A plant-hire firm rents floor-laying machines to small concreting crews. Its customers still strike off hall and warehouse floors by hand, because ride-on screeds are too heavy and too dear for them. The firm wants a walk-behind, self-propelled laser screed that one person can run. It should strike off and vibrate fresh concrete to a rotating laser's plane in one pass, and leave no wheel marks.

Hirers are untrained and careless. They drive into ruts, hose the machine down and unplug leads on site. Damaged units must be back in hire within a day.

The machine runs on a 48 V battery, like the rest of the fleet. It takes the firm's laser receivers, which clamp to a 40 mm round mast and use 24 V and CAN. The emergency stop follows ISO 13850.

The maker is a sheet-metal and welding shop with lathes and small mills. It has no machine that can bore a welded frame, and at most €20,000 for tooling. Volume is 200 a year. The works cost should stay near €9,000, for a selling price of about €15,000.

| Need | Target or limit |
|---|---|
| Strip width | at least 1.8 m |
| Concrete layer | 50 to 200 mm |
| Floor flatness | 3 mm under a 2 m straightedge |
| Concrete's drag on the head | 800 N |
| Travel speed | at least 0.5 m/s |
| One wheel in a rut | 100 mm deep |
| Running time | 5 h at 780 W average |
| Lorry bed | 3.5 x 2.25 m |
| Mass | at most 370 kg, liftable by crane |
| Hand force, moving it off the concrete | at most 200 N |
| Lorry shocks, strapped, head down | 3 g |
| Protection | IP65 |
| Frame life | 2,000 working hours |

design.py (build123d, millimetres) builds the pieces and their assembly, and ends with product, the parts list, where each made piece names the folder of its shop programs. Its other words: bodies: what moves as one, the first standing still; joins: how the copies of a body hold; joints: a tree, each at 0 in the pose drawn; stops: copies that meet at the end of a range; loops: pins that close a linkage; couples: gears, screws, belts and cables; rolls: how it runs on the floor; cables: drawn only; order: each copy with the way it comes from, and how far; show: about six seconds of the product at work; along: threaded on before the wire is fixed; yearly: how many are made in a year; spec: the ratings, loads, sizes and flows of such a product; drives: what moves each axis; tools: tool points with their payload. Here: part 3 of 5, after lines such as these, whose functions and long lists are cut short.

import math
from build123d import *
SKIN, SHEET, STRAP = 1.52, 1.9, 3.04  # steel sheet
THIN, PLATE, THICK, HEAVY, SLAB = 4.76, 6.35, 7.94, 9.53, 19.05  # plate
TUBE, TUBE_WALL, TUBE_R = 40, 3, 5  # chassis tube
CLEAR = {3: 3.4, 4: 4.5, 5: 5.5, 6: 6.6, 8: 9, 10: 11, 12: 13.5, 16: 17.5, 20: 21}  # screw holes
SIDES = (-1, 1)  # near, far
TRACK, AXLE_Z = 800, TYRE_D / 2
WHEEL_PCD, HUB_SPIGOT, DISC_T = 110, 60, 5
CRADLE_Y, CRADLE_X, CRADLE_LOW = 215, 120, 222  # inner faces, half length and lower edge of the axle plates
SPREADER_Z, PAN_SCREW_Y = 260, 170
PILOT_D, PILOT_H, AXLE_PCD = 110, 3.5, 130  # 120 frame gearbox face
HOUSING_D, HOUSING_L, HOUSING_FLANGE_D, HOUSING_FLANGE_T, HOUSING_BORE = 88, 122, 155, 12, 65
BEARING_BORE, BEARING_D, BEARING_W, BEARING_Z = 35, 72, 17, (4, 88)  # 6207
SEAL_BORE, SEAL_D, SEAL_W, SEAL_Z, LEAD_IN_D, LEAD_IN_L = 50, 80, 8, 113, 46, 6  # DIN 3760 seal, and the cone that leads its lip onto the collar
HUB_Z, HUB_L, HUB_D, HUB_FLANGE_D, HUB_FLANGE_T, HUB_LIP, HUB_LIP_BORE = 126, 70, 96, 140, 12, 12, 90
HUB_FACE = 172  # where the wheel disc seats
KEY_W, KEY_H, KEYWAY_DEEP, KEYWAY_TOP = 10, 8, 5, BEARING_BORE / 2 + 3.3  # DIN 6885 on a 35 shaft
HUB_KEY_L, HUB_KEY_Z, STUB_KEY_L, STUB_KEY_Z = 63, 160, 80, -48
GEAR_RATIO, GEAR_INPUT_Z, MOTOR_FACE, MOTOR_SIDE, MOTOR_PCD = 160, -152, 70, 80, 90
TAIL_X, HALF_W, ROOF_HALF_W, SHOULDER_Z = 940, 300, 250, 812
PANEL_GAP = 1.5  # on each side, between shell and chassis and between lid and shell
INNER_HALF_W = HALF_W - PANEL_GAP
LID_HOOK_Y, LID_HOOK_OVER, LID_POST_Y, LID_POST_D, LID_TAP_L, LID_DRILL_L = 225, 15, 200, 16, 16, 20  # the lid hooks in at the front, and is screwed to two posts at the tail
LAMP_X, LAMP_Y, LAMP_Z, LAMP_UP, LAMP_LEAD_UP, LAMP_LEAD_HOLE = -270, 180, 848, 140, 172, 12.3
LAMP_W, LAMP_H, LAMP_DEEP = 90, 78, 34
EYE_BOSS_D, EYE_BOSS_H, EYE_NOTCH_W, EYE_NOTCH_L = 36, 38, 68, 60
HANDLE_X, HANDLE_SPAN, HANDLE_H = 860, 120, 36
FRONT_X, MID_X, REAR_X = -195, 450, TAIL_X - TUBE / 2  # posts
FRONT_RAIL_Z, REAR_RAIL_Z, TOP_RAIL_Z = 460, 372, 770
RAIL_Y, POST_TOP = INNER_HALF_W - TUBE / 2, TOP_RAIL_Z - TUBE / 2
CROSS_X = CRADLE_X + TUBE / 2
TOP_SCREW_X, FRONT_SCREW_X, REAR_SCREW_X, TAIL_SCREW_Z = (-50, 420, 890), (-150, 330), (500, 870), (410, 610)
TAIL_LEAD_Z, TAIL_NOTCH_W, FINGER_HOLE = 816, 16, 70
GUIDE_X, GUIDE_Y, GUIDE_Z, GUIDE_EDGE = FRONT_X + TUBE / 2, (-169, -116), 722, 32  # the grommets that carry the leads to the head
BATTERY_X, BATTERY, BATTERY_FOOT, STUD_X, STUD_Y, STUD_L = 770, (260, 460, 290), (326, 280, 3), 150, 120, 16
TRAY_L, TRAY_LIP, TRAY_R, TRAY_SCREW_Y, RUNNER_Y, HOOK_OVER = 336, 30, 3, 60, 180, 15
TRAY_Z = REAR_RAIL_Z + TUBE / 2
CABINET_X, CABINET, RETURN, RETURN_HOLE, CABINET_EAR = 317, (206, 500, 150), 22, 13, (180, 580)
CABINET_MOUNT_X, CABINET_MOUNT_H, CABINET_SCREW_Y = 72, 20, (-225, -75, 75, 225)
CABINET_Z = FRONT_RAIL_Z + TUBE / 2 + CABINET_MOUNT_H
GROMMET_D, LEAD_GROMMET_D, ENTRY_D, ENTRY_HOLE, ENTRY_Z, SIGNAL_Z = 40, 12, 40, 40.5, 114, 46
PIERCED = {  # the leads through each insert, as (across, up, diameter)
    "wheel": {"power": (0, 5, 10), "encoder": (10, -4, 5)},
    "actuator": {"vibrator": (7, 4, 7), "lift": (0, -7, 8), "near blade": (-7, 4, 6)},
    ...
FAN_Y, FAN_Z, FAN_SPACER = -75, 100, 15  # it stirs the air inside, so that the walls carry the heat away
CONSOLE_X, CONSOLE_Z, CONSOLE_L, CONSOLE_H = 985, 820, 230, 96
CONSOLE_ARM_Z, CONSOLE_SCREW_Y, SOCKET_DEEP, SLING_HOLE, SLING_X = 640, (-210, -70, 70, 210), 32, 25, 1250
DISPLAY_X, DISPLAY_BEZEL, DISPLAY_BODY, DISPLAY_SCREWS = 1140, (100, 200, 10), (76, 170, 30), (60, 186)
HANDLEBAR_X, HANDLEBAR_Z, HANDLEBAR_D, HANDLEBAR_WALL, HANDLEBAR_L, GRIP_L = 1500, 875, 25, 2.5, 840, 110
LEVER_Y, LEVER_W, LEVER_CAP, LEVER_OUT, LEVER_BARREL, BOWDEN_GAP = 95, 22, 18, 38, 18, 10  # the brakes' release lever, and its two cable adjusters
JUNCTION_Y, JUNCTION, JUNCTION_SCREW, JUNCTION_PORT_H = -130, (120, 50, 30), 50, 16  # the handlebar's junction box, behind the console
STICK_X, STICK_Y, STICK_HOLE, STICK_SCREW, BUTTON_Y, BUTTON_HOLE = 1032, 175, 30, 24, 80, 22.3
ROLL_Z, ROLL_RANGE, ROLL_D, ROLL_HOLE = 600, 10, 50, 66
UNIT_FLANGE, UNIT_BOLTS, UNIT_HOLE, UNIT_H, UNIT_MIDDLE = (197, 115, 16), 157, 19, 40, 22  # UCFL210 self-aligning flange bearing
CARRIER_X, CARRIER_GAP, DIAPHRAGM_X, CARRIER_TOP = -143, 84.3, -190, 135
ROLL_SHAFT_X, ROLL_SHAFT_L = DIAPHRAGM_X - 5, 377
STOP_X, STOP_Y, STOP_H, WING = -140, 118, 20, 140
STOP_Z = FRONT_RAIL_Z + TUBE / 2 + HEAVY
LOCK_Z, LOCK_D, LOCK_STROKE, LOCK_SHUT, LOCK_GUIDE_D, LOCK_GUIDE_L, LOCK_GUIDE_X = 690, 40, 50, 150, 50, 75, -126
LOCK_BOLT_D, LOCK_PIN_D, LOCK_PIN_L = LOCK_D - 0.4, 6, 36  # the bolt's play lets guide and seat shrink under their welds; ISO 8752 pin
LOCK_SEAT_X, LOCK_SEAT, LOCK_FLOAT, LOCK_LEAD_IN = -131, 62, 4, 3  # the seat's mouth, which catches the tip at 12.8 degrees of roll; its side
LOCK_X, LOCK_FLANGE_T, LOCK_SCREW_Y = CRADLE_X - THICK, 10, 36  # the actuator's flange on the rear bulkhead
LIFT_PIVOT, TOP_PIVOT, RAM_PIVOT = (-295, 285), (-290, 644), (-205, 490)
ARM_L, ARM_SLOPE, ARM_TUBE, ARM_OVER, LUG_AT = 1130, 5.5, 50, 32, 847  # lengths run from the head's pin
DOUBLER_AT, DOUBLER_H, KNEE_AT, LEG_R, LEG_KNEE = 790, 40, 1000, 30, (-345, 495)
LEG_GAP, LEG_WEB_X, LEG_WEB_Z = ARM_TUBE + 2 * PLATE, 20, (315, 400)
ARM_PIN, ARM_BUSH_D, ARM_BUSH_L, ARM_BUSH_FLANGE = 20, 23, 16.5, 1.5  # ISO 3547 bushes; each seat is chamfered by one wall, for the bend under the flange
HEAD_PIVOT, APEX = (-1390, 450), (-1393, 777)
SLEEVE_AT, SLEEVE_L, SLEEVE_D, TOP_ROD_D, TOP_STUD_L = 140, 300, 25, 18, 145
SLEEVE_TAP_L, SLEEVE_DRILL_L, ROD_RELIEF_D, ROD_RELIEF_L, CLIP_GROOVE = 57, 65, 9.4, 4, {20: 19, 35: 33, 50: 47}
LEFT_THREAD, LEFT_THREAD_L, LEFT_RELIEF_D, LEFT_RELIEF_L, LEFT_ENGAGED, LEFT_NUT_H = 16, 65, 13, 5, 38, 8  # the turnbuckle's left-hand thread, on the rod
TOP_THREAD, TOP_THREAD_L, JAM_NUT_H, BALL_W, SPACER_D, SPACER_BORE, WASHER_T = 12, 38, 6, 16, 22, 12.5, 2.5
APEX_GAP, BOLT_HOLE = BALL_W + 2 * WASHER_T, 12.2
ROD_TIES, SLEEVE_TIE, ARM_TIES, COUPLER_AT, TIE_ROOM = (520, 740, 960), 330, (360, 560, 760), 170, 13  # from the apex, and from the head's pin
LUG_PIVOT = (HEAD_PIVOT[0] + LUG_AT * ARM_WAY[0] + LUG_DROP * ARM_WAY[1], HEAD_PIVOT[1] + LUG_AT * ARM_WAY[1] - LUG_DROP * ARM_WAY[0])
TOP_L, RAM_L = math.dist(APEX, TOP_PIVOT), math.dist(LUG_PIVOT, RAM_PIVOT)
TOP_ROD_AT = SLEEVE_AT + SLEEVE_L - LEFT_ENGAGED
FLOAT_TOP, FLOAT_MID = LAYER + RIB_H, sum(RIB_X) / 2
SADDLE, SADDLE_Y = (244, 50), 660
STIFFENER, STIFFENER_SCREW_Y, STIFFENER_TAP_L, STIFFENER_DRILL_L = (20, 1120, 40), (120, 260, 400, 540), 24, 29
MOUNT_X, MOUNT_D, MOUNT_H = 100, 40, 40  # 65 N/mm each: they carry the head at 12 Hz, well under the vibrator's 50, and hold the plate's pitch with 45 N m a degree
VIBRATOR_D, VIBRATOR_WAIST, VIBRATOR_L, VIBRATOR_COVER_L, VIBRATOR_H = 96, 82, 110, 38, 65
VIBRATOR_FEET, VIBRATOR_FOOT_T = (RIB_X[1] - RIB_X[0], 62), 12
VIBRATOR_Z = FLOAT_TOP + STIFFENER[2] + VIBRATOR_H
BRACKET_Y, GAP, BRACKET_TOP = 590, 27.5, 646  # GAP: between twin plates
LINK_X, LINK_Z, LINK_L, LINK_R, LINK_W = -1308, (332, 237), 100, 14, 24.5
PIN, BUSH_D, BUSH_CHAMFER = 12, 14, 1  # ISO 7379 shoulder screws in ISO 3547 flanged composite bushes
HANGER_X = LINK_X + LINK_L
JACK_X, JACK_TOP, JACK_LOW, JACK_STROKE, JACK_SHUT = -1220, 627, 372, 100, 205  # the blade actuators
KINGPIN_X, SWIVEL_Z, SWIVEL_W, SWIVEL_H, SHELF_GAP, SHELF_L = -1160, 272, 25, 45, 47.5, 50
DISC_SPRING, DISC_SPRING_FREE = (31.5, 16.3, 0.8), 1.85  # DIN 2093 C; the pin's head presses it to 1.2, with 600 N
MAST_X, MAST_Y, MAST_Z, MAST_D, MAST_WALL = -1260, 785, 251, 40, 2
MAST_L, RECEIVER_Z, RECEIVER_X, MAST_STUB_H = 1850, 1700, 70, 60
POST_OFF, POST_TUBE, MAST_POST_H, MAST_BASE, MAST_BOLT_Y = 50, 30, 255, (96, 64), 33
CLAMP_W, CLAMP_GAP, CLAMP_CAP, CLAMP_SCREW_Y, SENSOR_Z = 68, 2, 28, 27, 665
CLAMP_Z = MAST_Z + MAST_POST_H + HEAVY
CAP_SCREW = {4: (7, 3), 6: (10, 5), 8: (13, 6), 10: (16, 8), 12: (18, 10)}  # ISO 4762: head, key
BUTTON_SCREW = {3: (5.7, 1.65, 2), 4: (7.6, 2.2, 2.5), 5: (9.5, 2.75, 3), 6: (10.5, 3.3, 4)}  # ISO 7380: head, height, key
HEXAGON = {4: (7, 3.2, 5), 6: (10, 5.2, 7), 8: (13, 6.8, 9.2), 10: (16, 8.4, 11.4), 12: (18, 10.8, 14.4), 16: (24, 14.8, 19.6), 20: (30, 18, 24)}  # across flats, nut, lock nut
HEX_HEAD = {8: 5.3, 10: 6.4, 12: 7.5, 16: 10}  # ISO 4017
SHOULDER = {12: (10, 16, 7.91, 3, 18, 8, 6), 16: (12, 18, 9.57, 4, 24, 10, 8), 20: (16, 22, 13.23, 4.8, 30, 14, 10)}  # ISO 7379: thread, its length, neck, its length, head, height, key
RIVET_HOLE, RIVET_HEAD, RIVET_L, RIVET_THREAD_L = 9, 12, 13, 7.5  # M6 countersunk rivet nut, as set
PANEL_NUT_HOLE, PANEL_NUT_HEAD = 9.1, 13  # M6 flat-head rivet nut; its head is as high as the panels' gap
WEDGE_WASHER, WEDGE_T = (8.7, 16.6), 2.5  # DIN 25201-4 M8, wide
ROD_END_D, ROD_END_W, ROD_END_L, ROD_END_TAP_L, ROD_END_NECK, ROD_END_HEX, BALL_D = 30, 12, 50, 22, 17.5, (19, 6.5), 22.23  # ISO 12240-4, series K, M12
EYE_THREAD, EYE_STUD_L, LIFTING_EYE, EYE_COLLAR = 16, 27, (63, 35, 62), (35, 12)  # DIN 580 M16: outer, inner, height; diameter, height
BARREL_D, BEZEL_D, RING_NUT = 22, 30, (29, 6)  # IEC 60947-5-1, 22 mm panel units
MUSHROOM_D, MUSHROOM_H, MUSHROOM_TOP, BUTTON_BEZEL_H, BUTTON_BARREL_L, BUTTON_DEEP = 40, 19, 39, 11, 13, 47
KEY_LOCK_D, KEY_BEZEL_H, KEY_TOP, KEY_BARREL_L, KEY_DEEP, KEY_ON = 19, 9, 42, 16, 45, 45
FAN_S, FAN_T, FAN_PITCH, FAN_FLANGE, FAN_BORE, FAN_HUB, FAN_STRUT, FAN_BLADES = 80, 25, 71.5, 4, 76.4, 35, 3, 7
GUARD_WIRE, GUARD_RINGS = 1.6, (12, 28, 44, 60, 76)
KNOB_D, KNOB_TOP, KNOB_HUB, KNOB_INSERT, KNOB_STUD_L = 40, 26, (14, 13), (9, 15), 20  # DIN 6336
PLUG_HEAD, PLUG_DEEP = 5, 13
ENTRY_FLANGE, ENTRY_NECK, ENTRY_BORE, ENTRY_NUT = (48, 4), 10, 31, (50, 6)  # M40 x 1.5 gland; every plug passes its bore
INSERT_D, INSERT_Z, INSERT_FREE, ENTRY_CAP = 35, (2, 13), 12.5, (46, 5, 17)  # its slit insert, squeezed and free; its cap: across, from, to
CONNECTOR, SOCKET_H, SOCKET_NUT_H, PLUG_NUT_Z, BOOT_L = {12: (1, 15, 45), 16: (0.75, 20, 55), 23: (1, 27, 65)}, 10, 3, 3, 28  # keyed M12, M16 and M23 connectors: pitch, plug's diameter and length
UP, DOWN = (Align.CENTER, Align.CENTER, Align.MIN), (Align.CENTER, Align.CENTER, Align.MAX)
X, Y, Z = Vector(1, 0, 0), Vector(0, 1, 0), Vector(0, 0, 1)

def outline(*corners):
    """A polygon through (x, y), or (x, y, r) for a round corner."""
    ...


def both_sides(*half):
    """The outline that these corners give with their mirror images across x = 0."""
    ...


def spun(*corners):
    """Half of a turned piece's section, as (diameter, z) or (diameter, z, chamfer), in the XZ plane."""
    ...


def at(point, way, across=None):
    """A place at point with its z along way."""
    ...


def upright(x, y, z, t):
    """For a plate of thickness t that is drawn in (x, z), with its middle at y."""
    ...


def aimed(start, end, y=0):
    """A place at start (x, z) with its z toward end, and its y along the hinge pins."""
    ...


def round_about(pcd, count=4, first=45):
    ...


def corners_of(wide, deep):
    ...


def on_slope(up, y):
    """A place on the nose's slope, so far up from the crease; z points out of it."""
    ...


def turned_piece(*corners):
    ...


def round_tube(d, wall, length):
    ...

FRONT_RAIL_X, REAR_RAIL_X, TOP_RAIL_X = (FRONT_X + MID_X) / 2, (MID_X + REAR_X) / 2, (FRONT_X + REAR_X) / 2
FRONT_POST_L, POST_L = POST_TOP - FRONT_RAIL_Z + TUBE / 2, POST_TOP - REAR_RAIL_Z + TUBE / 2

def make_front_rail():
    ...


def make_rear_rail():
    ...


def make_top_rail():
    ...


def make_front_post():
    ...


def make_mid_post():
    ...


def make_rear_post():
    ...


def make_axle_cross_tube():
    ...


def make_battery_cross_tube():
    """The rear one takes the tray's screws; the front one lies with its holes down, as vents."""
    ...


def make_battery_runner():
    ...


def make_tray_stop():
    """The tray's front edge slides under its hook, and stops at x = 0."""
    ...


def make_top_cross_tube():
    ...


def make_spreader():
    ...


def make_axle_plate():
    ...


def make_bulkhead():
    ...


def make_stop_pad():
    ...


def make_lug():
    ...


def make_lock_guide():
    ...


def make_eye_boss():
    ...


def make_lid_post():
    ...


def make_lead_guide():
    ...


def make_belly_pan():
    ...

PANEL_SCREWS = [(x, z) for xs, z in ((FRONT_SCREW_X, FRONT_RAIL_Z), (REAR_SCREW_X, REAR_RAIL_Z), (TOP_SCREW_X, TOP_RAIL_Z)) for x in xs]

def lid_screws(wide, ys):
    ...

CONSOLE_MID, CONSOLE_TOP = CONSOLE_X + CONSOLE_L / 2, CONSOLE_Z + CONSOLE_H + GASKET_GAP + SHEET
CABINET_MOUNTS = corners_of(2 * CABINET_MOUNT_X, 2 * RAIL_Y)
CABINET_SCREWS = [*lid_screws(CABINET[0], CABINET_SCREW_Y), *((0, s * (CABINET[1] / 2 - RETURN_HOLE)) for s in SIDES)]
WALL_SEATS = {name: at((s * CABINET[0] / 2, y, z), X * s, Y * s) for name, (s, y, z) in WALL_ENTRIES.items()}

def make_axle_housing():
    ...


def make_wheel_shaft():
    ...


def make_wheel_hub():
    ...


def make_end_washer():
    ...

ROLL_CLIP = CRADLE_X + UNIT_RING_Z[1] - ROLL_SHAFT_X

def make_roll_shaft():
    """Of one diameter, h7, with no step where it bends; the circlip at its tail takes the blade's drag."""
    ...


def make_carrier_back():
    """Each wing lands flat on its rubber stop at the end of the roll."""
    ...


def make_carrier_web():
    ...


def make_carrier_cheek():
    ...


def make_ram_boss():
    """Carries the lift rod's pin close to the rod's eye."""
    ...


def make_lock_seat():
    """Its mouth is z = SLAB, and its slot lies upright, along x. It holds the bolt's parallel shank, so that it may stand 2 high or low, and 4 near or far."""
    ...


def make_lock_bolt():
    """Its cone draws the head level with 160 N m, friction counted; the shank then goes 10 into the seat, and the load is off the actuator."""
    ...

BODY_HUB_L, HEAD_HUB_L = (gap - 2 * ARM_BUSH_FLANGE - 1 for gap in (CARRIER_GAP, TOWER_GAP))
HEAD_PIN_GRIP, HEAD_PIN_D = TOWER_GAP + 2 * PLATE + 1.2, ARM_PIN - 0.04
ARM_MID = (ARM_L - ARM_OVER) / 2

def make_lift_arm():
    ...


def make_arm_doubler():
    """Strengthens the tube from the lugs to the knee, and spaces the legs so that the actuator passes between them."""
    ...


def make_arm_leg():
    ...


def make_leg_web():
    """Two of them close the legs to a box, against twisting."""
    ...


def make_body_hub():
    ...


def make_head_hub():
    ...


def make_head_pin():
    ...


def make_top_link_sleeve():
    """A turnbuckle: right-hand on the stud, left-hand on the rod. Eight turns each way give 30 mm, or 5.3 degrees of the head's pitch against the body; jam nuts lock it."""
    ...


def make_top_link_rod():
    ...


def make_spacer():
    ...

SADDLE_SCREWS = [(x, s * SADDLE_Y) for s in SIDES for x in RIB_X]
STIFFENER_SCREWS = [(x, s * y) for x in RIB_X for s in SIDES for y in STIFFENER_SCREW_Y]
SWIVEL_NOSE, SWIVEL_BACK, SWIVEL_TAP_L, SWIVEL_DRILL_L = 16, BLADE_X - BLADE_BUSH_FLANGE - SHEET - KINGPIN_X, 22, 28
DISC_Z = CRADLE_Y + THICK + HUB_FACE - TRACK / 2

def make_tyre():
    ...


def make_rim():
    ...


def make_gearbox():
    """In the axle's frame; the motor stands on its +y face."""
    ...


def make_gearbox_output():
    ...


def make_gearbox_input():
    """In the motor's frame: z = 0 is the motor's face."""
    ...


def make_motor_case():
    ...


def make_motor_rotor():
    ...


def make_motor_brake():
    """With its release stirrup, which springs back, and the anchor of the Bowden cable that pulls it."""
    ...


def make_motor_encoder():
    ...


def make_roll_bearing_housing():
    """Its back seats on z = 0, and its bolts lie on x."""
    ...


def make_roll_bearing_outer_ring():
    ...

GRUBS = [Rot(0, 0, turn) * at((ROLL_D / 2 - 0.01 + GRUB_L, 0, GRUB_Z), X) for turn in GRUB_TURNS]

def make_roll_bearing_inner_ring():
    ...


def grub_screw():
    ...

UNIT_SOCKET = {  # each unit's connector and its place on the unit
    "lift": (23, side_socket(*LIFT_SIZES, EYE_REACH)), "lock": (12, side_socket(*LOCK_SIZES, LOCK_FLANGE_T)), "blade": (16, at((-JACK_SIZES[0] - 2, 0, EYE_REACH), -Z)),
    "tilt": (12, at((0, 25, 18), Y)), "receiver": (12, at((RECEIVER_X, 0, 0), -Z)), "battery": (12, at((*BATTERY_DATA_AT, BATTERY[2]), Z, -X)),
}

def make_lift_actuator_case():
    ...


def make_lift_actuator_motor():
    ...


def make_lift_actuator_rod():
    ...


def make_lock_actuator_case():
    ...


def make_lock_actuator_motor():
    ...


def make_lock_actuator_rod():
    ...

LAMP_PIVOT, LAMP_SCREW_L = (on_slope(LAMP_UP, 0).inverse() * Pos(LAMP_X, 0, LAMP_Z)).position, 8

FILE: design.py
def make_lamp_stirrup():
    """Its seat on the nose is z = 0."""
    x, _, z = LAMP_PIVOT
    with BuildPart() as stirrup:
        Box(28, LAMP_W + 6, 3, align=UP)
        Cylinder(4, 14, align=DOWN)
        for s in SIDES:
            with BuildSketch(Plane.XZ.offset(s * LAMP_W / 2)):
                add(outline((-14, 0), (14, 0), (x + 7, z - 7), (x - 7, z + 7)))
                with Locations((x, z)):
                    Circle(11)
            extrude(amount=s * 3)
        with Locations(*(at((x, s * LAMP_W / 2, z), Y * s) for s in SIDES)):  # the screws that clamp the lamp's tilt
            Cylinder(3, LAMP_SCREW_L, align=DOWN)
            Cylinder(5.5, 7, align=UP)
    return stirrup.part

def make_lid_handle():
    half = HANDLE_SPAN / 2
    with BuildPart() as handle:
        extrude(Plane.YZ * both_sides((half + 9, 0), (half + 9, HANDLE_H, 16)), amount=8, both=True)
        extrude(Plane.YZ * both_sides((half - 9, -1), (half - 9, HANDLE_H - 11, 8)), amount=9, both=True, mode=Mode.SUBTRACT)
        with Locations(*(at((0, s * half, 0), -Z) for s in SIDES)):
            Hole(3, 14)
    return handle.part


def make_grip():
    return turned_piece((0, 3), (33, 3, 2), (33, -GRIP_L, 1), (HANDLEBAR_D, -GRIP_L), (HANDLEBAR_D, 0), (0, 0))


def make_roll_stop():
    return turned_piece((0, -9), (8, -9), (8, 0), (30, 0), (28, STOP_H, 2), (0, STOP_H))


# ---------------------------------------------------------------- Standard parts


def hexagon(across, z=0):
    return Plane.XY.offset(z) * Face(Wire.make_polygon([(x, y, 0) for x, y in round_about(across / math.cos(math.radians(30)), 6, 0)]))


def cap_screw(d, length):
    head, key = CAP_SCREW[d]
    with BuildPart() as screw:
        revolve(spun((0, -length), (d, -length, 0.6), (d, 0), (head, 0), (head, d, d / 10), (0, d)), Axis.Z)
        extrude(hexagon(key, d * 0.45), amount=d, dir=Z, mode=Mode.SUBTRACT)
    return screw.part


def button_screw(d, length):
    head, high, key = BUTTON_SCREW[d]
    with BuildPart() as screw:
        revolve(spun((0, -length), (d, -length, d / 10), (d, 0), (head, 0), (head, high * 0.15), (head * 0.8, high * 0.7), (key * 1.25, high), (0, high)), Axis.Z)
        extrude(hexagon(key, high * 0.4), amount=d, dir=Z, mode=Mode.SUBTRACT)
    return screw.part


def hex_bolt(d, length):
    with BuildPart() as bolt:
        extrude(hexagon(HEXAGON[d][0]), amount=HEX_HEAD[d], dir=Z)
        revolve(spun((0, -length), (d, -length, 0.6), (d, 0), (0, 0)), Axis.Z)
    return bolt.part


def hex_nut(d, high=None):
    """A nylon-insert nut, or a plain one of that height."""
    across, body, whole = HEXAGON[d]
    with BuildPart() as nut:
        extrude(hexagon(across), amount=high or body, dir=Z)
        if not high:
            Cylinder(across * 0.45, whole, align=UP)
        Hole(d / 2)
    return nut.part


def shoulder_screw(d, length):
    """The shoulder's end is z = 0."""
    thread, long, neck, relief, head, high, key = SHOULDER[d]
    with BuildPart() as screw:
        revolve(spun((0, -long), (thread, -long, 0.9), (thread, -relief), (neck, -relief), (neck, 0), (d - 0.03, 0, 0.3), (d - 0.03, length), (head, length), (head, length + high, 0.7), (0, length + high)), Axis.Z)
        extrude(hexagon(key, length + high * 0.4), amount=high, dir=Z, mode=Mode.SUBTRACT)
    return screw.part


def flanged_bush(bore, outside, length, flange):
    """The flange's underside is z = 0."""
    wall = (outside - bore) / 2
    return turned_piece((bore, wall - length), (outside, wall - length, 0.3), (outside, 0), (flange, 0), (flange, wall), (bore, wall, wall / 2))


def circlip(groove, t, wide, lug):
    """DIN 471, sprung into its groove; the gap is at -y."""
    inner, across = groove / 2, 0.95 * lug
    with BuildPart() as ring:
        with BuildSketch():
            with Locations((0, 0.2 * wide)):
                Circle(inner + 0.8 * wide)
            with Locations(*((s * across, -0.6 * inner) for s in SIDES)):
                Rectangle(lug, inner + lug, align=(Align.CENTER, Align.MAX))
            Circle(inner + lug, mode=Mode.INTERSECT)
            Circle(inner, mode=Mode.SUBTRACT)
            Rectangle(0.9 * lug, inner + 2 * lug, align=(Align.CENTER, Align.MAX), mode=Mode.SUBTRACT)
            with Locations(*((s * across, -math.sqrt((inner + lug / 2) ** 2 - across**2)) for s in SIDES)):
                Circle(lug / 4, mode=Mode.SUBTRACT)  # for the pliers
        extrude(amount=t)
    return ring.part


def cable_tie(wide, r, over):
    """Drawn tight round a bar of that width and corner radius along z, and round the leads that lie at +x of it."""
    with BuildPart() as tie:
        with BuildSketch():
            with Locations((over / 2, wide / 2 + 3)):
                Rectangle(6, 5)  # ratchet head
            with Locations((over / 2, 0)):
                for band, mode in ((1.2, Mode.ADD), (0, Mode.SUBTRACT)):
                    if 2 * r < wide:
                        RectangleRounded(wide + over + 2 * band, wide + 2 * band, r + band, mode=mode)
                    else:
                        SlotCenterToCenter(over, wide + 2 * band, mode=mode)
        extrude(amount=2.4, both=True)
    return tie.part


def parallel_key(long):
    with BuildPart() as key:
        with BuildSketch():
            SlotOverall(long, KEY_W)
        extrude(amount=KEY_H)
    return key.part


def disc_spring():
    """At its free height, so that it stands in the pin's head by what that presses it down."""
    outside, bore, t = DISC_SPRING
    return turned_piece((outside, 0), (outside, t), (bore, DISC_SPRING_FREE), (bore, DISC_SPRING_FREE - t))


def lead_entry():
    """The wall's outer face is z = 0."""
    (flange, high), (seat, top) = ENTRY_FLANGE, INSERT_Z
    return turned_piece((ENTRY_BORE, seat), (ENTRY_BORE, -ENTRY_NECK), (ENTRY_D, -ENTRY_NECK, 0.8), (ENTRY_D, 0), (flange, 0), (flange, high, 1), (ENTRY_D, high), (ENTRY_D, top - 1, 0.8), (INSERT_D, top - 1, 0.5), (INSERT_D, seat))


def lead_insert(kind):
    """Slit from each hole to the rim: it is laid round the finished leads once their plugs have passed cap and gland. Drawn at its free height, which the cap squeezes."""
    with BuildPart() as insert:
        with BuildSketch(Plane.XY.offset(INSERT_Z[0])):
            Circle(INSERT_D / 2)
            for across, up, d in PIERCED[kind].values():
                with Locations(Pos(across, up) * Rot(0, 0, -math.degrees(math.atan2(across, up)))):
                    Circle(d / 2, mode=Mode.SUBTRACT)
                    Rectangle(0.1, INSERT_D, align=(Align.CENTER, Align.MIN), mode=Mode.SUBTRACT)
        extrude(amount=INSERT_FREE)
    return insert.part


def entry_cap():
    d, low, high = ENTRY_CAP
    return turned_piece((ENTRY_D, low, 0.5), (d, low), (d, high, 1.5), (ENTRY_BORE, high, 0.5), (ENTRY_BORE, INSERT_Z[1]), (ENTRY_D, INSERT_Z[1]))


def straight_plug(size):
    """The foot of its socket is z = 0."""
    _, d, long = CONNECTOR[size]
    return turned_piece((0, SOCKET_H + 1), (size, SOCKET_H + 1), (size, PLUG_NUT_Z), (d, PLUG_NUT_Z, 0.5), (d, long - 15), (d - 6, long), (0, long))


def boot_height(size):
    return SOCKET_H + CONNECTOR[size][1] / 2


def angled_plug(size):
    """Its lead leaves along x."""
    d = CONNECTOR[size][1]
    with BuildPart() as elbow:
        revolve(spun((0, SOCKET_H + 1), (size, SOCKET_H + 1), (size, PLUG_NUT_Z), (d, PLUG_NUT_Z, 0.5), (d, SOCKET_H + d, 1.5), (0, SOCKET_H + d)), Axis.Z)
        with Locations(at((0, 0, boot_height(size)), X)):
            Cylinder(d / 3, BOOT_L, align=UP)
    return elbow.part


def coupler(size):
    """A socket on a lead."""
    _, d, long = CONNECTOR[size]
    return turned_piece((0, -long), (d - 6, -long), (d, 15 - long), (d, 0, 0.5), (size, 0), (size, SOCKET_H, 0.5), (0, SOCKET_H))


def panel_socket():
    """On the lamp's own lead; the panel's inner face is z = 0."""
    return turned_piece((0, -SKIN - 10), (10, -SKIN - 10, 1), (10, -SKIN - 3), (17, -SKIN - 3, 0.5), (17, -SKIN), (12, -SKIN), (12, SOCKET_NUT_H + SOCKET_H, 0.5), (0, SOCKET_NUT_H + SOCKET_H))


def spring_pin():
    """Drawn as it sits in its hole"""
    with BuildPart() as pin:
        with BuildSketch():
            Circle(LOCK_PIN_D / 2)
            Circle(LOCK_PIN_D / 2 - 1.2, mode=Mode.SUBTRACT)
            Rectangle(LOCK_PIN_D, 0.8, align=(Align.MIN, Align.CENTER), mode=Mode.SUBTRACT)
        extrude(amount=LOCK_PIN_L / 2, both=True)
    return pin.part


def entry_nut():
    d, high = ENTRY_NUT
    with BuildPart() as nut:
        with BuildSketch(Plane.XY.offset(-SHEET)):
            RegularPolygon(d / 2, 8, rotation=22.5)
            Circle(ENTRY_D / 2, mode=Mode.SUBTRACT)
        extrude(amount=-high)
    return nut.part


def grommet(hole, bore, t, flange, lip):
    """The panel's outer face is z = 0."""
    with BuildPart() as ring:
        with Locations((0, 0, lip / 2), (0, 0, -t - lip / 2)):
            Cylinder(flange / 2, lip)
        fillet(ring.edges(), 0.4 * lip)
        Cylinder(hole / 2, t, align=DOWN)
        Hole(bore / 2)
    return ring.part


def push_in_grommet(hole, bore, t, flange, lip, barb):
    """For thick plate: a flange outside, and a tapered nose whose barb springs out behind. The plate's outer face is z = 0."""
    return turned_piece((bore, lip), (flange, lip), (flange, 0), (hole, 0), (hole, -t), (hole + 2 * barb, -t), (hole - 2, -t - 2 * lip), (bore, -t - 2 * lip))


def mount_stud(d, thread, stud):
    return turned_piece((0, -stud), (thread, -stud, 0.7), (thread, 0), (d - 0.6, 0), (d - 0.6, 2), (0, 2))


def mount_rubber(d, high):
    return turned_piece((0, 2), (d, 2), (d, high - 2), (0, high - 2))


def wedge_washer():
    bore, outside = WEDGE_WASHER
    return round_tube(outside, (outside - bore) / 2, WEDGE_T)


def rivet_nut():
    """Its head lies flush with z = 0. The collar that setting folds up behind the wall is left out"""
    return turned_piece((6, -RIVET_L), (RIVET_HOLE, -RIVET_L, 0.4), (RIVET_HOLE, (RIVET_HOLE - RIVET_HEAD) / 2), (RIVET_HEAD, 0), (7.2, 0), (7.2, RIVET_THREAD_L - RIVET_L), (6, RIVET_THREAD_L - RIVET_L))


def panel_nut():
    """Its head stands on z = 0 and is the panel's seat; the flat panels are sprung over the heads as the shell goes on. The collar behind the wall is left out"""
    return turned_piece((6, -RIVET_L), (PANEL_NUT_HOLE, -RIVET_L, 0.4), (PANEL_NUT_HOLE, 0), (PANEL_NUT_HEAD, 0), (PANEL_NUT_HEAD, PANEL_GAP, 0.8), (7.2, PANEL_GAP), (7.2, RIVET_THREAD_L - RIVET_L), (6, RIVET_THREAD_L - RIVET_L))


def rod_end():
    with BuildPart() as body:
        with Locations(at((0, 0, 0), Y)):
            Cylinder(ROD_END_D / 2, ROD_END_W)
        fillet(body.edges().filter_by(GeomType.CIRCLE), 1.8)
        with BuildSketch(Plane.XY.offset(-ROD_END_L)):
            RegularPolygon(ROD_END_HEX[0] / 2, 6, major_radius=False)
        extrude(amount=ROD_END_HEX[1])
        with Locations((0, 0, -ROD_END_L)):
            Cylinder(ROD_END_NECK / 2, ROD_END_L - ROD_END_D / 2 + 2, align=UP)
            Cylinder(TOP_THREAD / 2, ROD_END_TAP_L, align=UP, mode=Mode.SUBTRACT)
        with Locations(*(at((0, s * ROD_END_W / 2, 0), Y) for s in SIDES)):
            Cylinder(BALL_D / 2 + 1, 1.2, mode=Mode.SUBTRACT)  # the race lies a little below the eye's faces
        Sphere(BALL_D / 2 + 0.03, mode=Mode.SUBTRACT)
    return body.part


def rod_end_ball():
    with BuildPart() as ball:
        Sphere(BALL_D / 2)
        Box(BALL_D, BALL_W, BALL_D, mode=Mode.INTERSECT)
        with Locations(at((0, 0, 0), Y)):
            Hole(PIN / 2)
    return ball.part


def lifting_eye():
    (outer, inner, high), (collar, rise) = LIFTING_EYE, EYE_COLLAR
    with BuildPart() as bolt:
        revolve(spun((0, -EYE_STUD_L), (EYE_THREAD, -EYE_STUD_L, 1.2), (EYE_THREAD, 0), (collar, 0), (collar, 0.45 * rise), (8, rise), (0, rise)), Axis.Z)
        with Locations(at((0, 0, high - outer / 2), Y)):
            Torus((outer + inner) / 4, (outer - inner) / 4)
    return bolt.part


def ring_nut():
    """Of a panel unit; the panel's outer face is z = 0."""
    d, high = RING_NUT
    with BuildPart() as nut:
        with BuildSketch(Plane.XY.offset(-SHEET)):
            Circle(d / 2)
            Circle(BARREL_D / 2, mode=Mode.SUBTRACT)
            with PolarLocations(d / 2, 12):
                Circle(1.4, mode=Mode.SUBTRACT)  # grips for the ring spanner
        extrude(amount=-high)
    return nut.part


def contact_blocks(top, deep, count):
    """So many blocks side by side, each with two screw terminals."""
    with BuildPart() as blocks:
        with Locations((0, 0, -deep)):
            with GridLocations(10, 0, count, 1):
                Box(9.7, 38, deep + top, align=UP)
            with GridLocations(10, 28, count, 2):
                Cylinder(3.2, 1, align=UP, mode=Mode.SUBTRACT)
                Box(5.5, 1, 1.8, align=UP, mode=Mode.SUBTRACT)
        with Locations((0, 0, 8 - deep)), GridLocations(10, 38, count, 2):
            Box(4.5, 12, 4.5, mode=Mode.SUBTRACT)  # wire entries
    return blocks.part


def stop_button_body():
    stem, seat = 18.3, BUTTON_BEZEL_H - 6
    return turned_piece((0, -BUTTON_BARREL_L), (BARREL_D, -BUTTON_BARREL_L), (BARREL_D, 0), (BEZEL_D, 0), (BEZEL_D, BUTTON_BEZEL_H, 1), (stem, BUTTON_BEZEL_H), (stem, seat), (0, seat))


def stop_button_head():
    with BuildPart() as head:
        with Locations((0, 0, MUSHROOM_TOP)):
            Cylinder(MUSHROOM_D / 2, MUSHROOM_H, align=DOWN)
        fillet(head.edges().group_by(Axis.Z)[-1], MUSHROOM_H / 2)
        fillet(head.edges().group_by(Axis.Z)[0], 1.5)
        with Locations((0, 0, BUTTON_BEZEL_H - 0.8)):
            Cylinder(9, MUSHROOM_H, align=UP)
    return head.part


def stop_button_contacts():
    with BuildPart() as contacts:
        with BuildSketch(Plane.XY.offset(-BUTTON_BARREL_L)):
            RectangleRounded(BEZEL_D, BEZEL_D, 2)
        extrude(amount=-6)
        add(contact_blocks(-BUTTON_BARREL_L - 6, BUTTON_DEEP, 2))
    return contacts.part


def key_switch_head():
    with BuildPart() as head:
        revolve(spun((0, -2), (16, -2), (16, -KEY_BARREL_L), (BARREL_D, -KEY_BARREL_L), (BARREL_D, 0), (BEZEL_D, 0), (BEZEL_D, KEY_BEZEL_H, 1.5), (KEY_LOCK_D + 0.3, KEY_BEZEL_H), (KEY_LOCK_D + 0.3, 2), (0, 2)), Axis.Z)
        with Locations((0, BARREL_D / 2 + 0.5, 0)):
            Box(3, 2.4, 1.5, align=DOWN)  # lug that sits in the hole's notch
        with Locations(*((0, s * BARREL_D / 2, -KEY_BARREL_L) for s in SIDES)):
            Box(4.1, 4.1, 4, align=UP, mode=Mode.SUBTRACT)  # grooves that key the contacts' carrier
    return head.part


def key_switch_lock():
    with BuildPart() as lock:
        revolve(spun((0, 2), (KEY_LOCK_D, 2), (KEY_LOCK_D, KEY_BEZEL_H + 1.5, 0.6), (0, KEY_BEZEL_H + 1.5)), Axis.Z)
        with BuildSketch(Plane.YZ):
            with Locations((0, KEY_TOP - 10)):
                RectangleRounded(24, 20, 7)
                Rectangle(8, KEY_TOP - 10 - KEY_BEZEL_H, align=(Align.CENTER, Align.MAX))
            with Locations((0, KEY_TOP - 5)):
                Circle(2.5, mode=Mode.SUBTRACT)  # for a key ring
        extrude(amount=1, both=True)
    return lock.part.rotate(Axis.Z, KEY_ON)


def key_switch_contacts():
    with BuildPart() as carrier:
        with Locations((0, 0, -KEY_BARREL_L)):
            Box(BEZEL_D, BEZEL_D + 4, 8)
            Cylinder(BARREL_D / 2 + 0.05, 4, align=UP, mode=Mode.SUBTRACT)
        with Locations(*((0, s * BARREL_D / 2, -KEY_BARREL_L) for s in SIDES)):
            Box(4, 4, 4, align=UP)
        add(contact_blocks(-KEY_BARREL_L - 4, KEY_DEEP, 1))
    return carrier.part


def fan_frame():
    with BuildPart() as frame:
        with BuildSketch(Plane.XY, Plane.XY.offset(FAN_T - FAN_FLANGE)):
            RectangleRounded(FAN_S, FAN_S, 3.5)
        extrude(amount=FAN_FLANGE)
        Cylinder(FAN_S / 2 - 0.2, FAN_T, align=UP)
        Hole(FAN_BORE / 2)
        with BuildSketch():
            Circle(FAN_HUB / 2)
            for turn in (0, 90):
                Rectangle(FAN_BORE + 1, 4, rotation=turn)
        extrude(amount=FAN_STRUT)
        with GridLocations(FAN_PITCH, FAN_PITCH, 2, 2):
            Cylinder(4, FAN_T, align=UP)  # closed corners, which take the screws' force
            Hole(2.15)
    return frame.part


def fan_rotor():
    low, high, tip = FAN_STRUT + 0.4, FAN_T - 0.5, FAN_BORE / 2 - 1
    with BuildPart() as blade:
        for r, lean in ((FAN_HUB / 2 - 0.6, math.radians(48)), (tip + 2, math.radians(28))):
            half = 0.45 * (high - low) / math.sin(lean)
            with BuildSketch(Plane((r, 0, (low + high) / 2), (0, math.cos(lean), math.sin(lean)), X)):
                with BuildLine():
                    ThreePointArc((-half, 0), (0, half / 7 + 1), (half, 0))
                    ThreePointArc((half, 0), (0, half / 7), (-half, 0))
                make_face()
        loft()
        with Locations((0, 0, low)):
            Cylinder(tip, high - low, align=UP, mode=Mode.INTERSECT)
    with BuildPart() as rotor:
        with Locations((0, 0, low)):
            Cylinder(FAN_HUB / 2, high - low, align=UP)
        fillet(rotor.edges().group_by(Axis.Z)[-1], 1.4)
        with PolarLocations(0, FAN_BLADES):
            add(blade.part)
    return rotor.part


def fan_guard():
    with BuildPart() as guard:
        with BuildSketch():
            for d in GUARD_RINGS[::-1]:
                Circle((d + GUARD_WIRE) / 2)
                Circle((d - GUARD_WIRE) / 2, mode=Mode.SUBTRACT)
            for turn in (45, -45):
                Rectangle(FAN_PITCH * math.sqrt(2), 2 * GUARD_WIRE, rotation=turn)
            with GridLocations(FAN_PITCH, FAN_PITCH, 2, 2):
                Circle(4)
                Circle(CLEAR[4] / 2, mode=Mode.SUBTRACT)
        extrude(amount=-GUARD_WIRE)
    return guard.part


def star_knob():
    (hub, neck), (insert, deep) = KNOB_HUB, KNOB_INSERT
    with BuildPart() as knob:
        with BuildSketch(Plane.XY.offset(neck)) as star:
            Circle(KNOB_D / 2)
            with PolarLocations(KNOB_D / 2 + 2.4, 7):
                Circle(6, mode=Mode.SUBTRACT)
            fillet(star.vertices(), 2.4)
        extrude(amount=KNOB_TOP - neck)
        fillet(knob.faces().sort_by(Axis.Z)[-1].edges(), 2)
        Cylinder(hub / 2, neck, align=UP)
        Cylinder(insert / 2, deep, align=UP, mode=Mode.SUBTRACT)
    return knob.part


def knob_stud():
    d, deep = KNOB_INSERT
    return turned_piece((0, -KNOB_STUD_L), (8, -KNOB_STUD_L, 0.75), (8, 0), (d, 0), (d, deep), (0, deep))


def tube_plug(d, wall):
    """Its ribs are wider than the bore and fold back in it; they are drawn as they sit"""
    bore, sleeve = d - 2 * wall, d - 2 * wall - 2.4
    ribs = [(across, z + dz) for z in (-11.3, -8.5, -5.7, -2.9) for across, dz in ((sleeve, 0), (bore, 0), (bore, 0.9), (sleeve, 0.9))]
    return turned_piece((0, 0), (sleeve - 3, 0), (sleeve - 3, -PLUG_DEEP), (sleeve, -PLUG_DEEP), *ribs, (sleeve, 0), (d, 0), (d, PLUG_HEAD, 2), (0, PLUG_HEAD))


# ---------------------------------------------------------------- Places

HALF_TURNS = (Location(), Rot(0, 0, 180))
AXLES = [turn * at((0, -CRADLE_Y - THICK, AXLE_Z), -Y) for turn in HALF_TURNS]
MOTORS = [axle * at((0, MOTOR_FACE, GEAR_INPUT_Z), Y) for axle in AXLES]
BULKHEADS = [turn * at((THICK - CRADLE_X, 0, ROLL_Z), X) for turn in HALF_TURNS]
ROLL_BEARINGS = [at((x, 0, ROLL_Z), X) for x in (THICK - CRADLE_X, CRADLE_X)]
ROLL_BOLTS = [bearing * Pos(s * UNIT_BOLTS / 2, 0, 0) for bearing in ROLL_BEARINGS for s in SIDES]
MASTS = [Pos(MAST_X, s * MAST_Y, 0) * turn for s, turn in zip(SIDES, HALF_TURNS)]
CLAMPS = [MASTS[0] * Pos(0, 0, CLAMP_Z), MASTS[1] * Pos(0, 0, CLAMP_Z), MASTS[0] * Pos(0, 0, SENSOR_Z)]
ARM = Pos(HEAD_PIVOT[0], 0, HEAD_PIVOT[1]) * Rot(0, -ARM_SLOPE, 0)
TOP_LINK = aimed(APEX, TOP_PIVOT)
ROD_ENDS = [TOP_LINK * Rot(0, 180, 0), TOP_LINK * Pos(0, 0, TOP_L)]
RAM = aimed(LUG_PIVOT, RAM_PIVOT) * Rot(0, 0, 180)
LOCK = aimed((LOCK_X, LOCK_Z), (0, LOCK_Z)) * Rot(0, 0, 180)
JACKS = [aimed((JACK_X, JACK_TOP), (JACK_X, JACK_LOW), s * BRACKET_Y) for s in SIDES]
VIBRATOR = at((FLOAT_MID, 0, VIBRATOR_Z), -Y)
CABINET_AT, CONSOLE_AT = Pos(CABINET_X, 0, CABINET_Z), Pos(CONSOLE_MID, 0, CONSOLE_Z)
FAN = CABINET_AT * at((CABINET[0] / 2 - SHEET - FAN_SPACER - FAN_T, FAN_Y, FAN_Z), X)
STOP_BUTTON, KEY_SWITCH = (Pos(STICK_X, s * BUTTON_Y, CONSOLE_TOP) for s in (1, -1))
CHARGE_SOCKET, DISPLAY = CONSOLE_AT * at((CONSOLE_L / 2, 0, CONSOLE_H / 2), X), Pos(DISPLAY_X, 0, CONSOLE_TOP)
BATTERY_AT, BELLY = Pos(BATTERY_X, 0, TRAY_Z + STRAP), Pos(HANDLEBAR_X, 0, HANDLEBAR_Z)
BATTERY_STUDS = [BATTERY_AT * Pos(x, y, 0) for x, y in corners_of(2 * STUD_X, 2 * STUD_Y)]
ENTRIES = {**{name: CABINET_AT * seat for name, seat in WALL_SEATS.items()}, "console": at(CONSOLE_AT.position, -Z, Y)}
TWINS = [k * (GAP + PLATE) / 2 for k in SIDES]
ISOLATORS = [Pos(FLOAT_MID + k * MOUNT_X, s * SADDLE_Y, FLOAT_TOP + HEAVY) for s in SIDES for k in SIDES]
SADDLE_SEATS, STIFFENER_SEATS = ([Pos(x, y, FLOAT_TOP + t) for x, y in places] for places, t in ((SADDLE_SCREWS, HEAVY), (STIFFENER_SCREWS, STIFFENER[2])))
VIBRATOR_SEATS = [Pos(FLOAT_MID + x, y, VIBRATOR_Z - VIBRATOR_H + VIBRATOR_FOOT_T) for x, y in corners_of(*VIBRATOR_FEET)]
CABINET_FEET = [CABINET_AT * Pos(x, y, -CABINET_MOUNT_H) for x, y in CABINET_MOUNTS]
PAN_SEATS = [at((x, y, SPREADER_Z - TUBE / 2), -Z) for x, y in corners_of(2 * CRADLE_X - TUBE, 2 * PAN_SCREW_Y)]
TRAY_SEATS = [Pos(REAR_X, s * TRAY_SCREW_Y, TRAY_Z) for s in SIDES]
TAIL_SEATS = [at((TAIL_X, s * RAIL_Y, z), X) for s in SIDES for z in TAIL_SCREW_Z]
RAILS = {FRONT_RAIL_Z: "Front rail", REAR_RAIL_Z: "Rear rail", TOP_RAIL_Z: "Top rail"}
PANEL_NUTS = [(f"{RAILS[z]}-{k + 1}", at((x, s * INNER_HALF_W, z), Y * s)) for k, s in enumerate(SIDES) for x, z in PANEL_SCREWS]
RIVET_NUTS = [  # the tube that holds each, and its place
    *((f"Spreader-{k % 2 + 1}", seat) for k, seat in enumerate(PAN_SEATS)), *(("Battery cross tube-2", seat) for seat in TRAY_SEATS),
    *((f"{tube}-{k // 2 + 1}", seat) for tube, seats in (("Rear post", TAIL_SEATS), ("Front rail", CABINET_FEET)) for k, seat in enumerate(seats)),
]
LINKS = [upright(LINK_X + LINK_L / 2, s * BRACKET_Y, z, LINK_W) for s in SIDES for z in LINK_Z]
HEAD_PINS = [*((LINK_X, z) for z in LINK_Z), (JACK_X, JACK_TOP), *((HANGER_X, z) for z in LINK_Z), (JACK_X, JACK_LOW)]
PINS = [*(at((x, s * (BRACKET_Y + GAP / 2 + PLATE), z), Y * s) for s in SIDES for x, z in HEAD_PINS), at((LUG_PIVOT[0], -GAP / 2 - PLATE, LUG_PIVOT[1]), -Y)]  # under their heads
KINGPINS = [Pos(KINGPIN_X, s * BRACKET_Y, SWIVEL_Z + SHELF_GAP / 2 + PLATE) for s in SIDES]
CARRIER_W = CARRIER_GAP + 2 * THICK
ARM_PIN_AT, CARRIER_BOLT, RAM_PIN_AT = (at((x, -CARRIER_W / 2, z), -Y) for x, z in (LIFT_PIVOT, TOP_PIVOT, RAM_PIVOT))
APEX_BOLT = at((APEX[0], -APEX_GAP / 2 - PLATE, APEX[1]), -Y)
BLADE_PINS = [at((KINGPIN_X + SWIVEL_BACK, s * BRACKET_Y, SWIVEL_Z), X) for s in SIDES]  # on the swivels' faces
GROMMETS = [at((TAIL_X + SKIN, 0, TAIL_LEAD_Z), X), *(at((GUIDE_X + SHEET, y, GUIDE_Z), X) for y in GUIDE_Y)]
LID_SCREWS = [*(CABINET_AT * Pos(x, y, CABINET[2]) for x, y in CABINET_SCREWS), *(CONSOLE_AT * Pos(x, y, CONSOLE_H) for x, y in lid_screws(CONSOLE_L, CONSOLE_SCREW_Y))]
RELEASE_LEVER, JUNCTION_AT = at((HANDLEBAR_X, LEVER_Y, HANDLEBAR_Z), Y, -X), CONSOLE_AT * at((CONSOLE_L / 2, JUNCTION_Y, CONSOLE_H / 2), X)
SENSOR, RECEIVERS = CLAMPS[2] * Pos(0, POST_OFF, SLAB), [Pos(MAST_X, s * MAST_Y, RECEIVER_Z) for s in SIDES]
LIFT_PLUG, LOCK_PLUG, TILT_PLUG, DATA_PLUG = (place * UNIT_SOCKET[kind][1] for place, kind in ((RAM, "lift"), (LOCK, "lock"), (SENSOR, "tilt"), (BATTERY_AT, "battery")))
JACK_PLUGS = [at((jack * UNIT_SOCKET["blade"][1]).position, Z, -Y * s) for s, jack in zip(SIDES, JACKS)]
RECEIVER_PLUGS = [receiver * UNIT_SOCKET["receiver"][1] for receiver in RECEIVERS]
LAMP_SOCKETS = [on_slope(LAMP_LEAD_UP, s * LAMP_Y) * at((0, 0, -SKIN), -Z, -Y * s) for s in SIDES]
LAMP_PLUGS = [place * Pos(0, 0, SOCKET_NUT_H) for place in LAMP_SOCKETS]
COUPLER = ARM * at((COUPLER_AT, 0, (ARM_TUBE + CONNECTOR[23][1]) / 2), -X)


def behind(place, grip):
    """The place of the nut, for a screw at place that passes through grip."""
    return place * Pos(0, 0, -grip) * Rot(180, 0, 0)


def placed(piece, places):
    return [place * piece for place in places]


if __name__ == "__main__":
    across, flipped = Rot(0, 0, 90), (Location(), Rot(180, 0, 0))
    assembly = Compound(children=[
        *placed(make_front_rail(), [Pos(FRONT_RAIL_X, s * RAIL_Y, FRONT_RAIL_Z) for s in SIDES]),  # Front rail
        *placed(make_rear_rail(), [Pos(REAR_RAIL_X, s * RAIL_Y, REAR_RAIL_Z) * flip for s, flip in zip(SIDES, flipped)]),  # Rear rail
        *placed(make_top_rail(), [Pos(TOP_RAIL_X, s * RAIL_Y, TOP_RAIL_Z) * flip for s, flip in zip(SIDES, flipped)]),  # Top rail
        *placed(make_front_post(), [at((FRONT_X, s * RAIL_Y, POST_TOP - FRONT_POST_L / 2), X, Z) for s in SIDES]),  # Front post
        *placed(make_mid_post(), [at((MID_X, s * RAIL_Y, POST_TOP - POST_L / 2), X, Z) for s in SIDES]),  # Mid post
        *placed(make_rear_post(), [at((REAR_X, s * RAIL_Y, POST_TOP - POST_L / 2), X, Z) for s in SIDES]),  # Rear post
        *placed(make_axle_cross_tube(), [Pos(s * CROSS_X, 0, FRONT_RAIL_Z) * across for s in SIDES]),  # Axle cross tube
        *placed(make_battery_cross_tube(), [Pos(x, 0, REAR_RAIL_Z) * across * flip for x, flip in zip((MID_X, REAR_X), flipped[::-1])]),  # Battery cross tube
        *placed(make_battery_runner(), [Pos(REAR_RAIL_X, s * RUNNER_Y, REAR_RAIL_Z) for s in SIDES]),  # Battery runner

        *placed(make_tray_stop(), [upright(BATTERY_X - TRAY_L / 2, s * RUNNER_Y, TRAY_Z, PLATE) for s in SIDES]),  # Tray stop
        *placed(make_top_cross_tube(), [Pos(x, 0, TOP_RAIL_Z) * across for x in (FRONT_X, REAR_X)]),  # Top cross tube
        *placed(make_spreader(), [Pos(s * (CRADLE_X - TUBE / 2), 0, SPREADER_Z) * across for s in SIDES]),  # Spreader
        *placed(make_axle_plate(), [axle * Pos(0, 0, -THICK) for axle in AXLES]),  # Axle plate
        *placed(make_bulkhead(), [face * Pos(0, 0, -THICK) for face in BULKHEADS]),  # Bulkhead
        *placed(make_stop_pad(), [Pos(STOP_X, s * STOP_Y, STOP_Z - HEAVY) for s in SIDES]),  # Stop pad
        *placed(make_lug(), [upright(LUG_PIVOT[0], y, LUG_PIVOT[1], PLATE) * Rot(0, 0, 180 + ARM_SLOPE) for y in TWINS]),  # Lug
        at((LOCK_GUIDE_X, 0, LOCK_Z), X) * make_lock_guide(),  # Lock guide-1
        Pos(FRONT_X, 0, TOP_RAIL_Z + TUBE / 2) * make_eye_boss(),  # Eye boss-1
        Pos(FRONT_X, 0, TOP_RAIL_Z + TUBE / 2 + EYE_BOSS_H) * across * lifting_eye(),  # Lifting eye-1
        Pos(0, 0, SPREADER_Z - TUBE / 2 - SHEET) * make_belly_pan(),  # Belly pan-1
        *placed(button_screw(6, 16), [seat * Pos(0, 0, SHEET) for seat in PAN_SEATS]),  # Pan screw
        *placed(rivet_nut(), [place for _, place in RIVET_NUTS]),  # Rivet nut
        *placed(panel_nut(), [place for _, place in PANEL_NUTS]),  # Panel nut
        *placed(make_lid_post(), [Pos(REAR_X, s * LID_POST_Y, TOP_RAIL_Z + TUBE / 2) for s in SIDES]),  # Lid post
        at((GUIDE_X, 0, GUIDE_Z), X) * make_lead_guide(),  # Lead guide-1

        *placed(make_axle_housing(), AXLES),  # Axle housing
        *placed(hex_bolt(8, 20), [axle * Pos(x, y, HOUSING_FLANGE_T) for axle in AXLES for x, y in round_about(AXLE_PCD, first=0)]),  # Axle housing bolt
        *placed(cap_screw(8, 35), [axle * Pos(x, y, HOUSING_FLANGE_T) for axle in AXLES for x, y in round_about(AXLE_PCD)]),  # Gearbox screw
        *placed(turned_piece((47.1, 0), (BEARING_D, 0, 1), (BEARING_D, BEARING_W, 1), (47.1, BEARING_W)), [axle * Pos(0, 0, z) for axle in AXLES for z in BEARING_Z]),  # Wheel bearing outer ring
        *placed(turned_piece((BEARING_BORE, 0, 0.5), (47, 0), (47, BEARING_W), (BEARING_BORE, BEARING_W, 0.5)), [axle * Pos(0, 0, z) for axle in AXLES for z in BEARING_Z]),  # Wheel bearing inner ring
        *placed(turned_piece((SEAL_BORE, 1), (SEAL_BORE + 6, 1), (SEAL_BORE + 6, 5), (SEAL_D - 6, 5), (SEAL_D - 6, 0), (SEAL_D, 0, 0.5), (SEAL_D, SEAL_W), (SEAL_BORE, SEAL_W)), [axle * Pos(0, 0, SEAL_Z) for axle in AXLES]),  # Axle seal
        *placed(make_wheel_shaft(), AXLES),  # Wheel shaft
        *placed(circlip(CLIP_GROOVE[BEARING_BORE], 1.5, 3.9, 5.6), [axle * Pos(0, 0, BEARING_Z[0] - 1.55) for axle in AXLES]),  # Shaft circlip
        *placed(parallel_key(STUB_KEY_L), [axle * at((BEARING_BORE / 2 - KEYWAY_DEEP, 0, STUB_KEY_Z), X, Z) for axle in AXLES]),  # Gearbox key
        *placed(parallel_key(HUB_KEY_L), [axle * at((BEARING_BORE / 2 - KEYWAY_DEEP, 0, HUB_KEY_Z), X, Z) for axle in AXLES]),  # Hub key
        *placed(make_wheel_hub(), [axle * Pos(0, 0, HUB_Z) for axle in AXLES]),  # Wheel hub
        *placed(make_end_washer(), [axle * Pos(0, 0, HUB_Z + HUB_L) for axle in AXLES]),  # End washer
        *placed(hex_nut(20), [axle * Pos(0, 0, HUB_Z + HUB_L + PLATE) for axle in AXLES]),  # Shaft nut
        *placed(make_rim(), [axle * Pos(0, 0, HUB_FACE - DISC_Z) for axle in AXLES]),  # Rim
        *placed(make_tyre(), [axle * Pos(0, 0, HUB_FACE - DISC_Z) for axle in AXLES]),  # Tyre
        *placed(hex_bolt(12, 20), [axle * Pos(x, y, HUB_FACE + DISC_T) for axle in AXLES for x, y in round_about(WHEEL_PCD)]),  # Wheel bolt
        *placed(make_gearbox(), AXLES),  # Gearbox
        *placed(make_gearbox_output(), AXLES),  # Gearbox output
        *placed(make_gearbox_input(), MOTORS),  # Gearbox input
        *placed(make_motor_case(), MOTORS),  # Wheel motor stator
        *placed(make_motor_rotor(), MOTORS),  # Wheel motor rotor
        *placed(make_motor_brake(), MOTORS),  # Wheel motor brake
        *placed(make_motor_encoder(), MOTORS),  # Wheel motor encoder
        *placed(cap_screw(6, 20), [motor * Pos(x, y, 10) for motor in MOTORS for x, y in round_about(MOTOR_PCD)]),  # Motor screw

        *placed(make_roll_bearing_housing(), ROLL_BEARINGS),  # Roll bearing housing
        *placed(make_roll_bearing_outer_ring(), ROLL_BEARINGS),  # Roll bearing outer ring
        *placed(make_roll_bearing_inner_ring(), ROLL_BEARINGS),  # Roll bearing inner ring
        *placed(grub_screw(), [bearing * grub for bearing in ROLL_BEARINGS for grub in GRUBS]),  # Grub screw
        *placed(hex_bolt(16, 50), [behind(bolt, THICK) for bolt in ROLL_BOLTS]),  # Roll bearing bolt
        *placed(round_tube(30, 6.5, 3), [bolt * Pos(0, 0, UNIT_FLANGE[2]) for bolt in ROLL_BOLTS]),  # Roll bearing washer
        *placed(hex_nut(16), [bolt * Pos(0, 0, UNIT_FLANGE[2] + 3) for bolt in ROLL_BOLTS]),  # Roll bearing nut
        at((ROLL_SHAFT_X + ROLL_CLIP + 0.05, 0, ROLL_Z), X) * circlip(CLIP_GROOVE[ROLL_D], 2, 5.1, 6.9),  # Roll circlip-1
        at((ROLL_SHAFT_X, 0, ROLL_Z), X) * make_roll_shaft(),  # Roll shaft-1
        at((CARRIER_X, 0, ROLL_Z), X) * make_carrier_back(),  # Carrier back-1
        at((DIAPHRAGM_X, 0, ROLL_Z), X) * make_carrier_web(),  # Carrier web-1
        at((LOCK_SEAT_X - SLAB, 0, LOCK_Z), X, Z) * make_lock_seat(),  # Lock seat-1
        *placed(make_carrier_cheek(), [upright(LIFT_PIVOT[0], s * (CARRIER_GAP + THICK) / 2, LIFT_PIVOT[1], THICK) for s in SIDES]),  # Carrier cheek
        *placed(make_ram_boss(), [at((RAM_PIVOT[0], s * CARRIER_GAP / 2, RAM_PIVOT[1]), -Y * s) for s in SIDES]),  # Ram boss
        *placed(make_roll_stop(), [Pos(STOP_X, s * STOP_Y, STOP_Z) for s in SIDES]),  # Roll stop
        LOCK * make_lock_actuator_case(),  # Lock actuator case-1
        LOCK * make_lock_actuator_motor(),  # Lock actuator motor-1
        LOCK * Pos(0, 0, LOCK_SHUT) * make_lock_actuator_rod(),  # Lock actuator rod-1
        *placed(cap_screw(6, 16), [at((CRADLE_X, s * LOCK_SCREW_Y, LOCK_Z), X) for s in SIDES]),  # Lock actuator screw
        LOCK * Pos(0, 0, LOCK_SHUT) * make_lock_bolt(),  # Lock bolt-1
        at((LOCK_X - LOCK_SHUT, 0, LOCK_Z), Y) * spring_pin(),  # Lock bolt pin-1
        LOCK_PLUG * straight_plug(12),  # Lock plug-1

        ARM * Pos(ARM_MID, 0, 0) * make_lift_arm(),  # Lift arm-1
        *placed(make_arm_doubler(), [ARM * upright(DOUBLER_AT, s * (ARM_TUBE + PLATE) / 2, 0, PLATE) for s in SIDES]),  # Arm doubler
        *placed(make_arm_leg(), [upright(LIFT_PIVOT[0], s * (LEG_GAP + PLATE) / 2, LIFT_PIVOT[1], PLATE) for s in SIDES]),  # Arm leg
        *placed(make_leg_web(), [at((LIFT_PIVOT[0] + s * LEG_WEB_X - THIN / 2, 0, LEG_WEB_Z[0]), X) for s in SIDES]),  # Leg web
        at((LIFT_PIVOT[0], 0, LIFT_PIVOT[1]), Y) * make_body_hub(),  # Body hub-1
        at((HEAD_PIVOT[0], 0, HEAD_PIVOT[1]), Y) * make_head_hub(),  # Head hub-1
        *placed(flanged_bush(ARM_PIN, ARM_BUSH_D, ARM_BUSH_L, 30), [at((x, s * long / 2, z), Y * s) for (x, z), long in ((LIFT_PIVOT, BODY_HUB_L), (HEAD_PIVOT, HEAD_HUB_L)) for s in SIDES]),  # Arm bush
        ARM_PIN_AT * Pos(0, 0, -100) * shoulder_screw(ARM_PIN, 100),  # Arm pin-1
        behind(ARM_PIN_AT, CARRIER_W) * hex_nut(16),  # Arm pin nut-1
        at((HEAD_PIVOT[0], 0, HEAD_PIVOT[1]), Y) * make_head_pin(),  # Head pin-1
        *placed(circlip(CLIP_GROOVE[ARM_PIN], 1.2, 2.6, 4), [at((HEAD_PIVOT[0], s * (HEAD_PIN_GRIP / 2 + 0.05), HEAD_PIVOT[1]), Y * s) for s in SIDES]),  # Head pin circlip
        RAM * make_lift_actuator_case(),  # Lift actuator case-1
        RAM * make_lift_actuator_motor(),  # Lift actuator motor-1
        LIFT_PLUG * angled_plug(23),  # Lift plug-1
        RAM * Pos(0, 0, RAM_L) * make_lift_actuator_rod(),  # Lift actuator rod-1
        RAM_PIN_AT * Pos(0, 0, -100) * shoulder_screw(PIN, 100),  # Ram pin-1
        behind(RAM_PIN_AT, CARRIER_W) * hex_nut(10),  # Ram pin nut-1
        *placed(rod_end(), ROD_ENDS),  # Rod end
        *placed(rod_end_ball(), ROD_ENDS),  # Rod end ball
        TOP_LINK * Pos(0, 0, 30 + TOP_STUD_L) * turned_piece((0, -TOP_STUD_L), (TOP_THREAD, -TOP_STUD_L, 0.6), (TOP_THREAD, 0, 0.6), (0, 0)),  # Top link stud-1
        TOP_LINK * Pos(0, 0, SLEEVE_AT) * make_top_link_sleeve(),  # Top link sleeve-1
        TOP_LINK * Pos(0, 0, TOP_ROD_AT) * make_top_link_rod(),  # Top link rod-1
        *placed(hex_nut(TOP_THREAD, JAM_NUT_H), [TOP_LINK * Pos(0, 0, z) for z in (ROD_END_L, SLEEVE_AT - JAM_NUT_H, TOP_L - ROD_END_L - JAM_NUT_H)]),  # Jam nut
        TOP_LINK * Pos(0, 0, SLEEVE_AT + SLEEVE_L) * Rot(0, 0, 30) * hex_nut(LEFT_THREAD, LEFT_NUT_H),  # Left-hand jam nut-1
        *placed(cable_tie(TOP_ROD_D, TOP_ROD_D / 2, TIE_ROOM), [TOP_LINK * Pos(0, 0, z) * Rot(0, 0, 180) for z in ROD_TIES]),  # Rod tie
        TOP_LINK * Pos(0, 0, SLEEVE_TIE) * Rot(0, 0, 180) * cable_tie(SLEEVE_D, SLEEVE_D / 2, TIE_ROOM),  # Sleeve tie-1
        *placed(cable_tie(ARM_TUBE, TUBE_R, 7), [ARM * at((x, 0, 0), X, Z) for x in ARM_TIES]),  # Arm tie
        COUPLER * coupler(23),  # Vibrator socket-1
        COUPLER * straight_plug(23),  # Vibrator plug-1
        *placed(cable_tie(ARM_TUBE, TUBE_R, CONNECTOR[23][1]), [ARM * at((COUPLER_AT + x, 0, 0), X, Z) for x in (12, 40)]),  # Socket tie
        *placed(make_spacer(), [at((TOP_PIVOT[0], s * CARRIER_GAP / 2, TOP_PIVOT[1]), -Y * s) for s in SIDES]),  # Spacer
        CARRIER_BOLT * cap_screw(12, 120),  # Carrier bolt-1
        APEX_BOLT * cap_screw(12, 50),  # Apex bolt-1
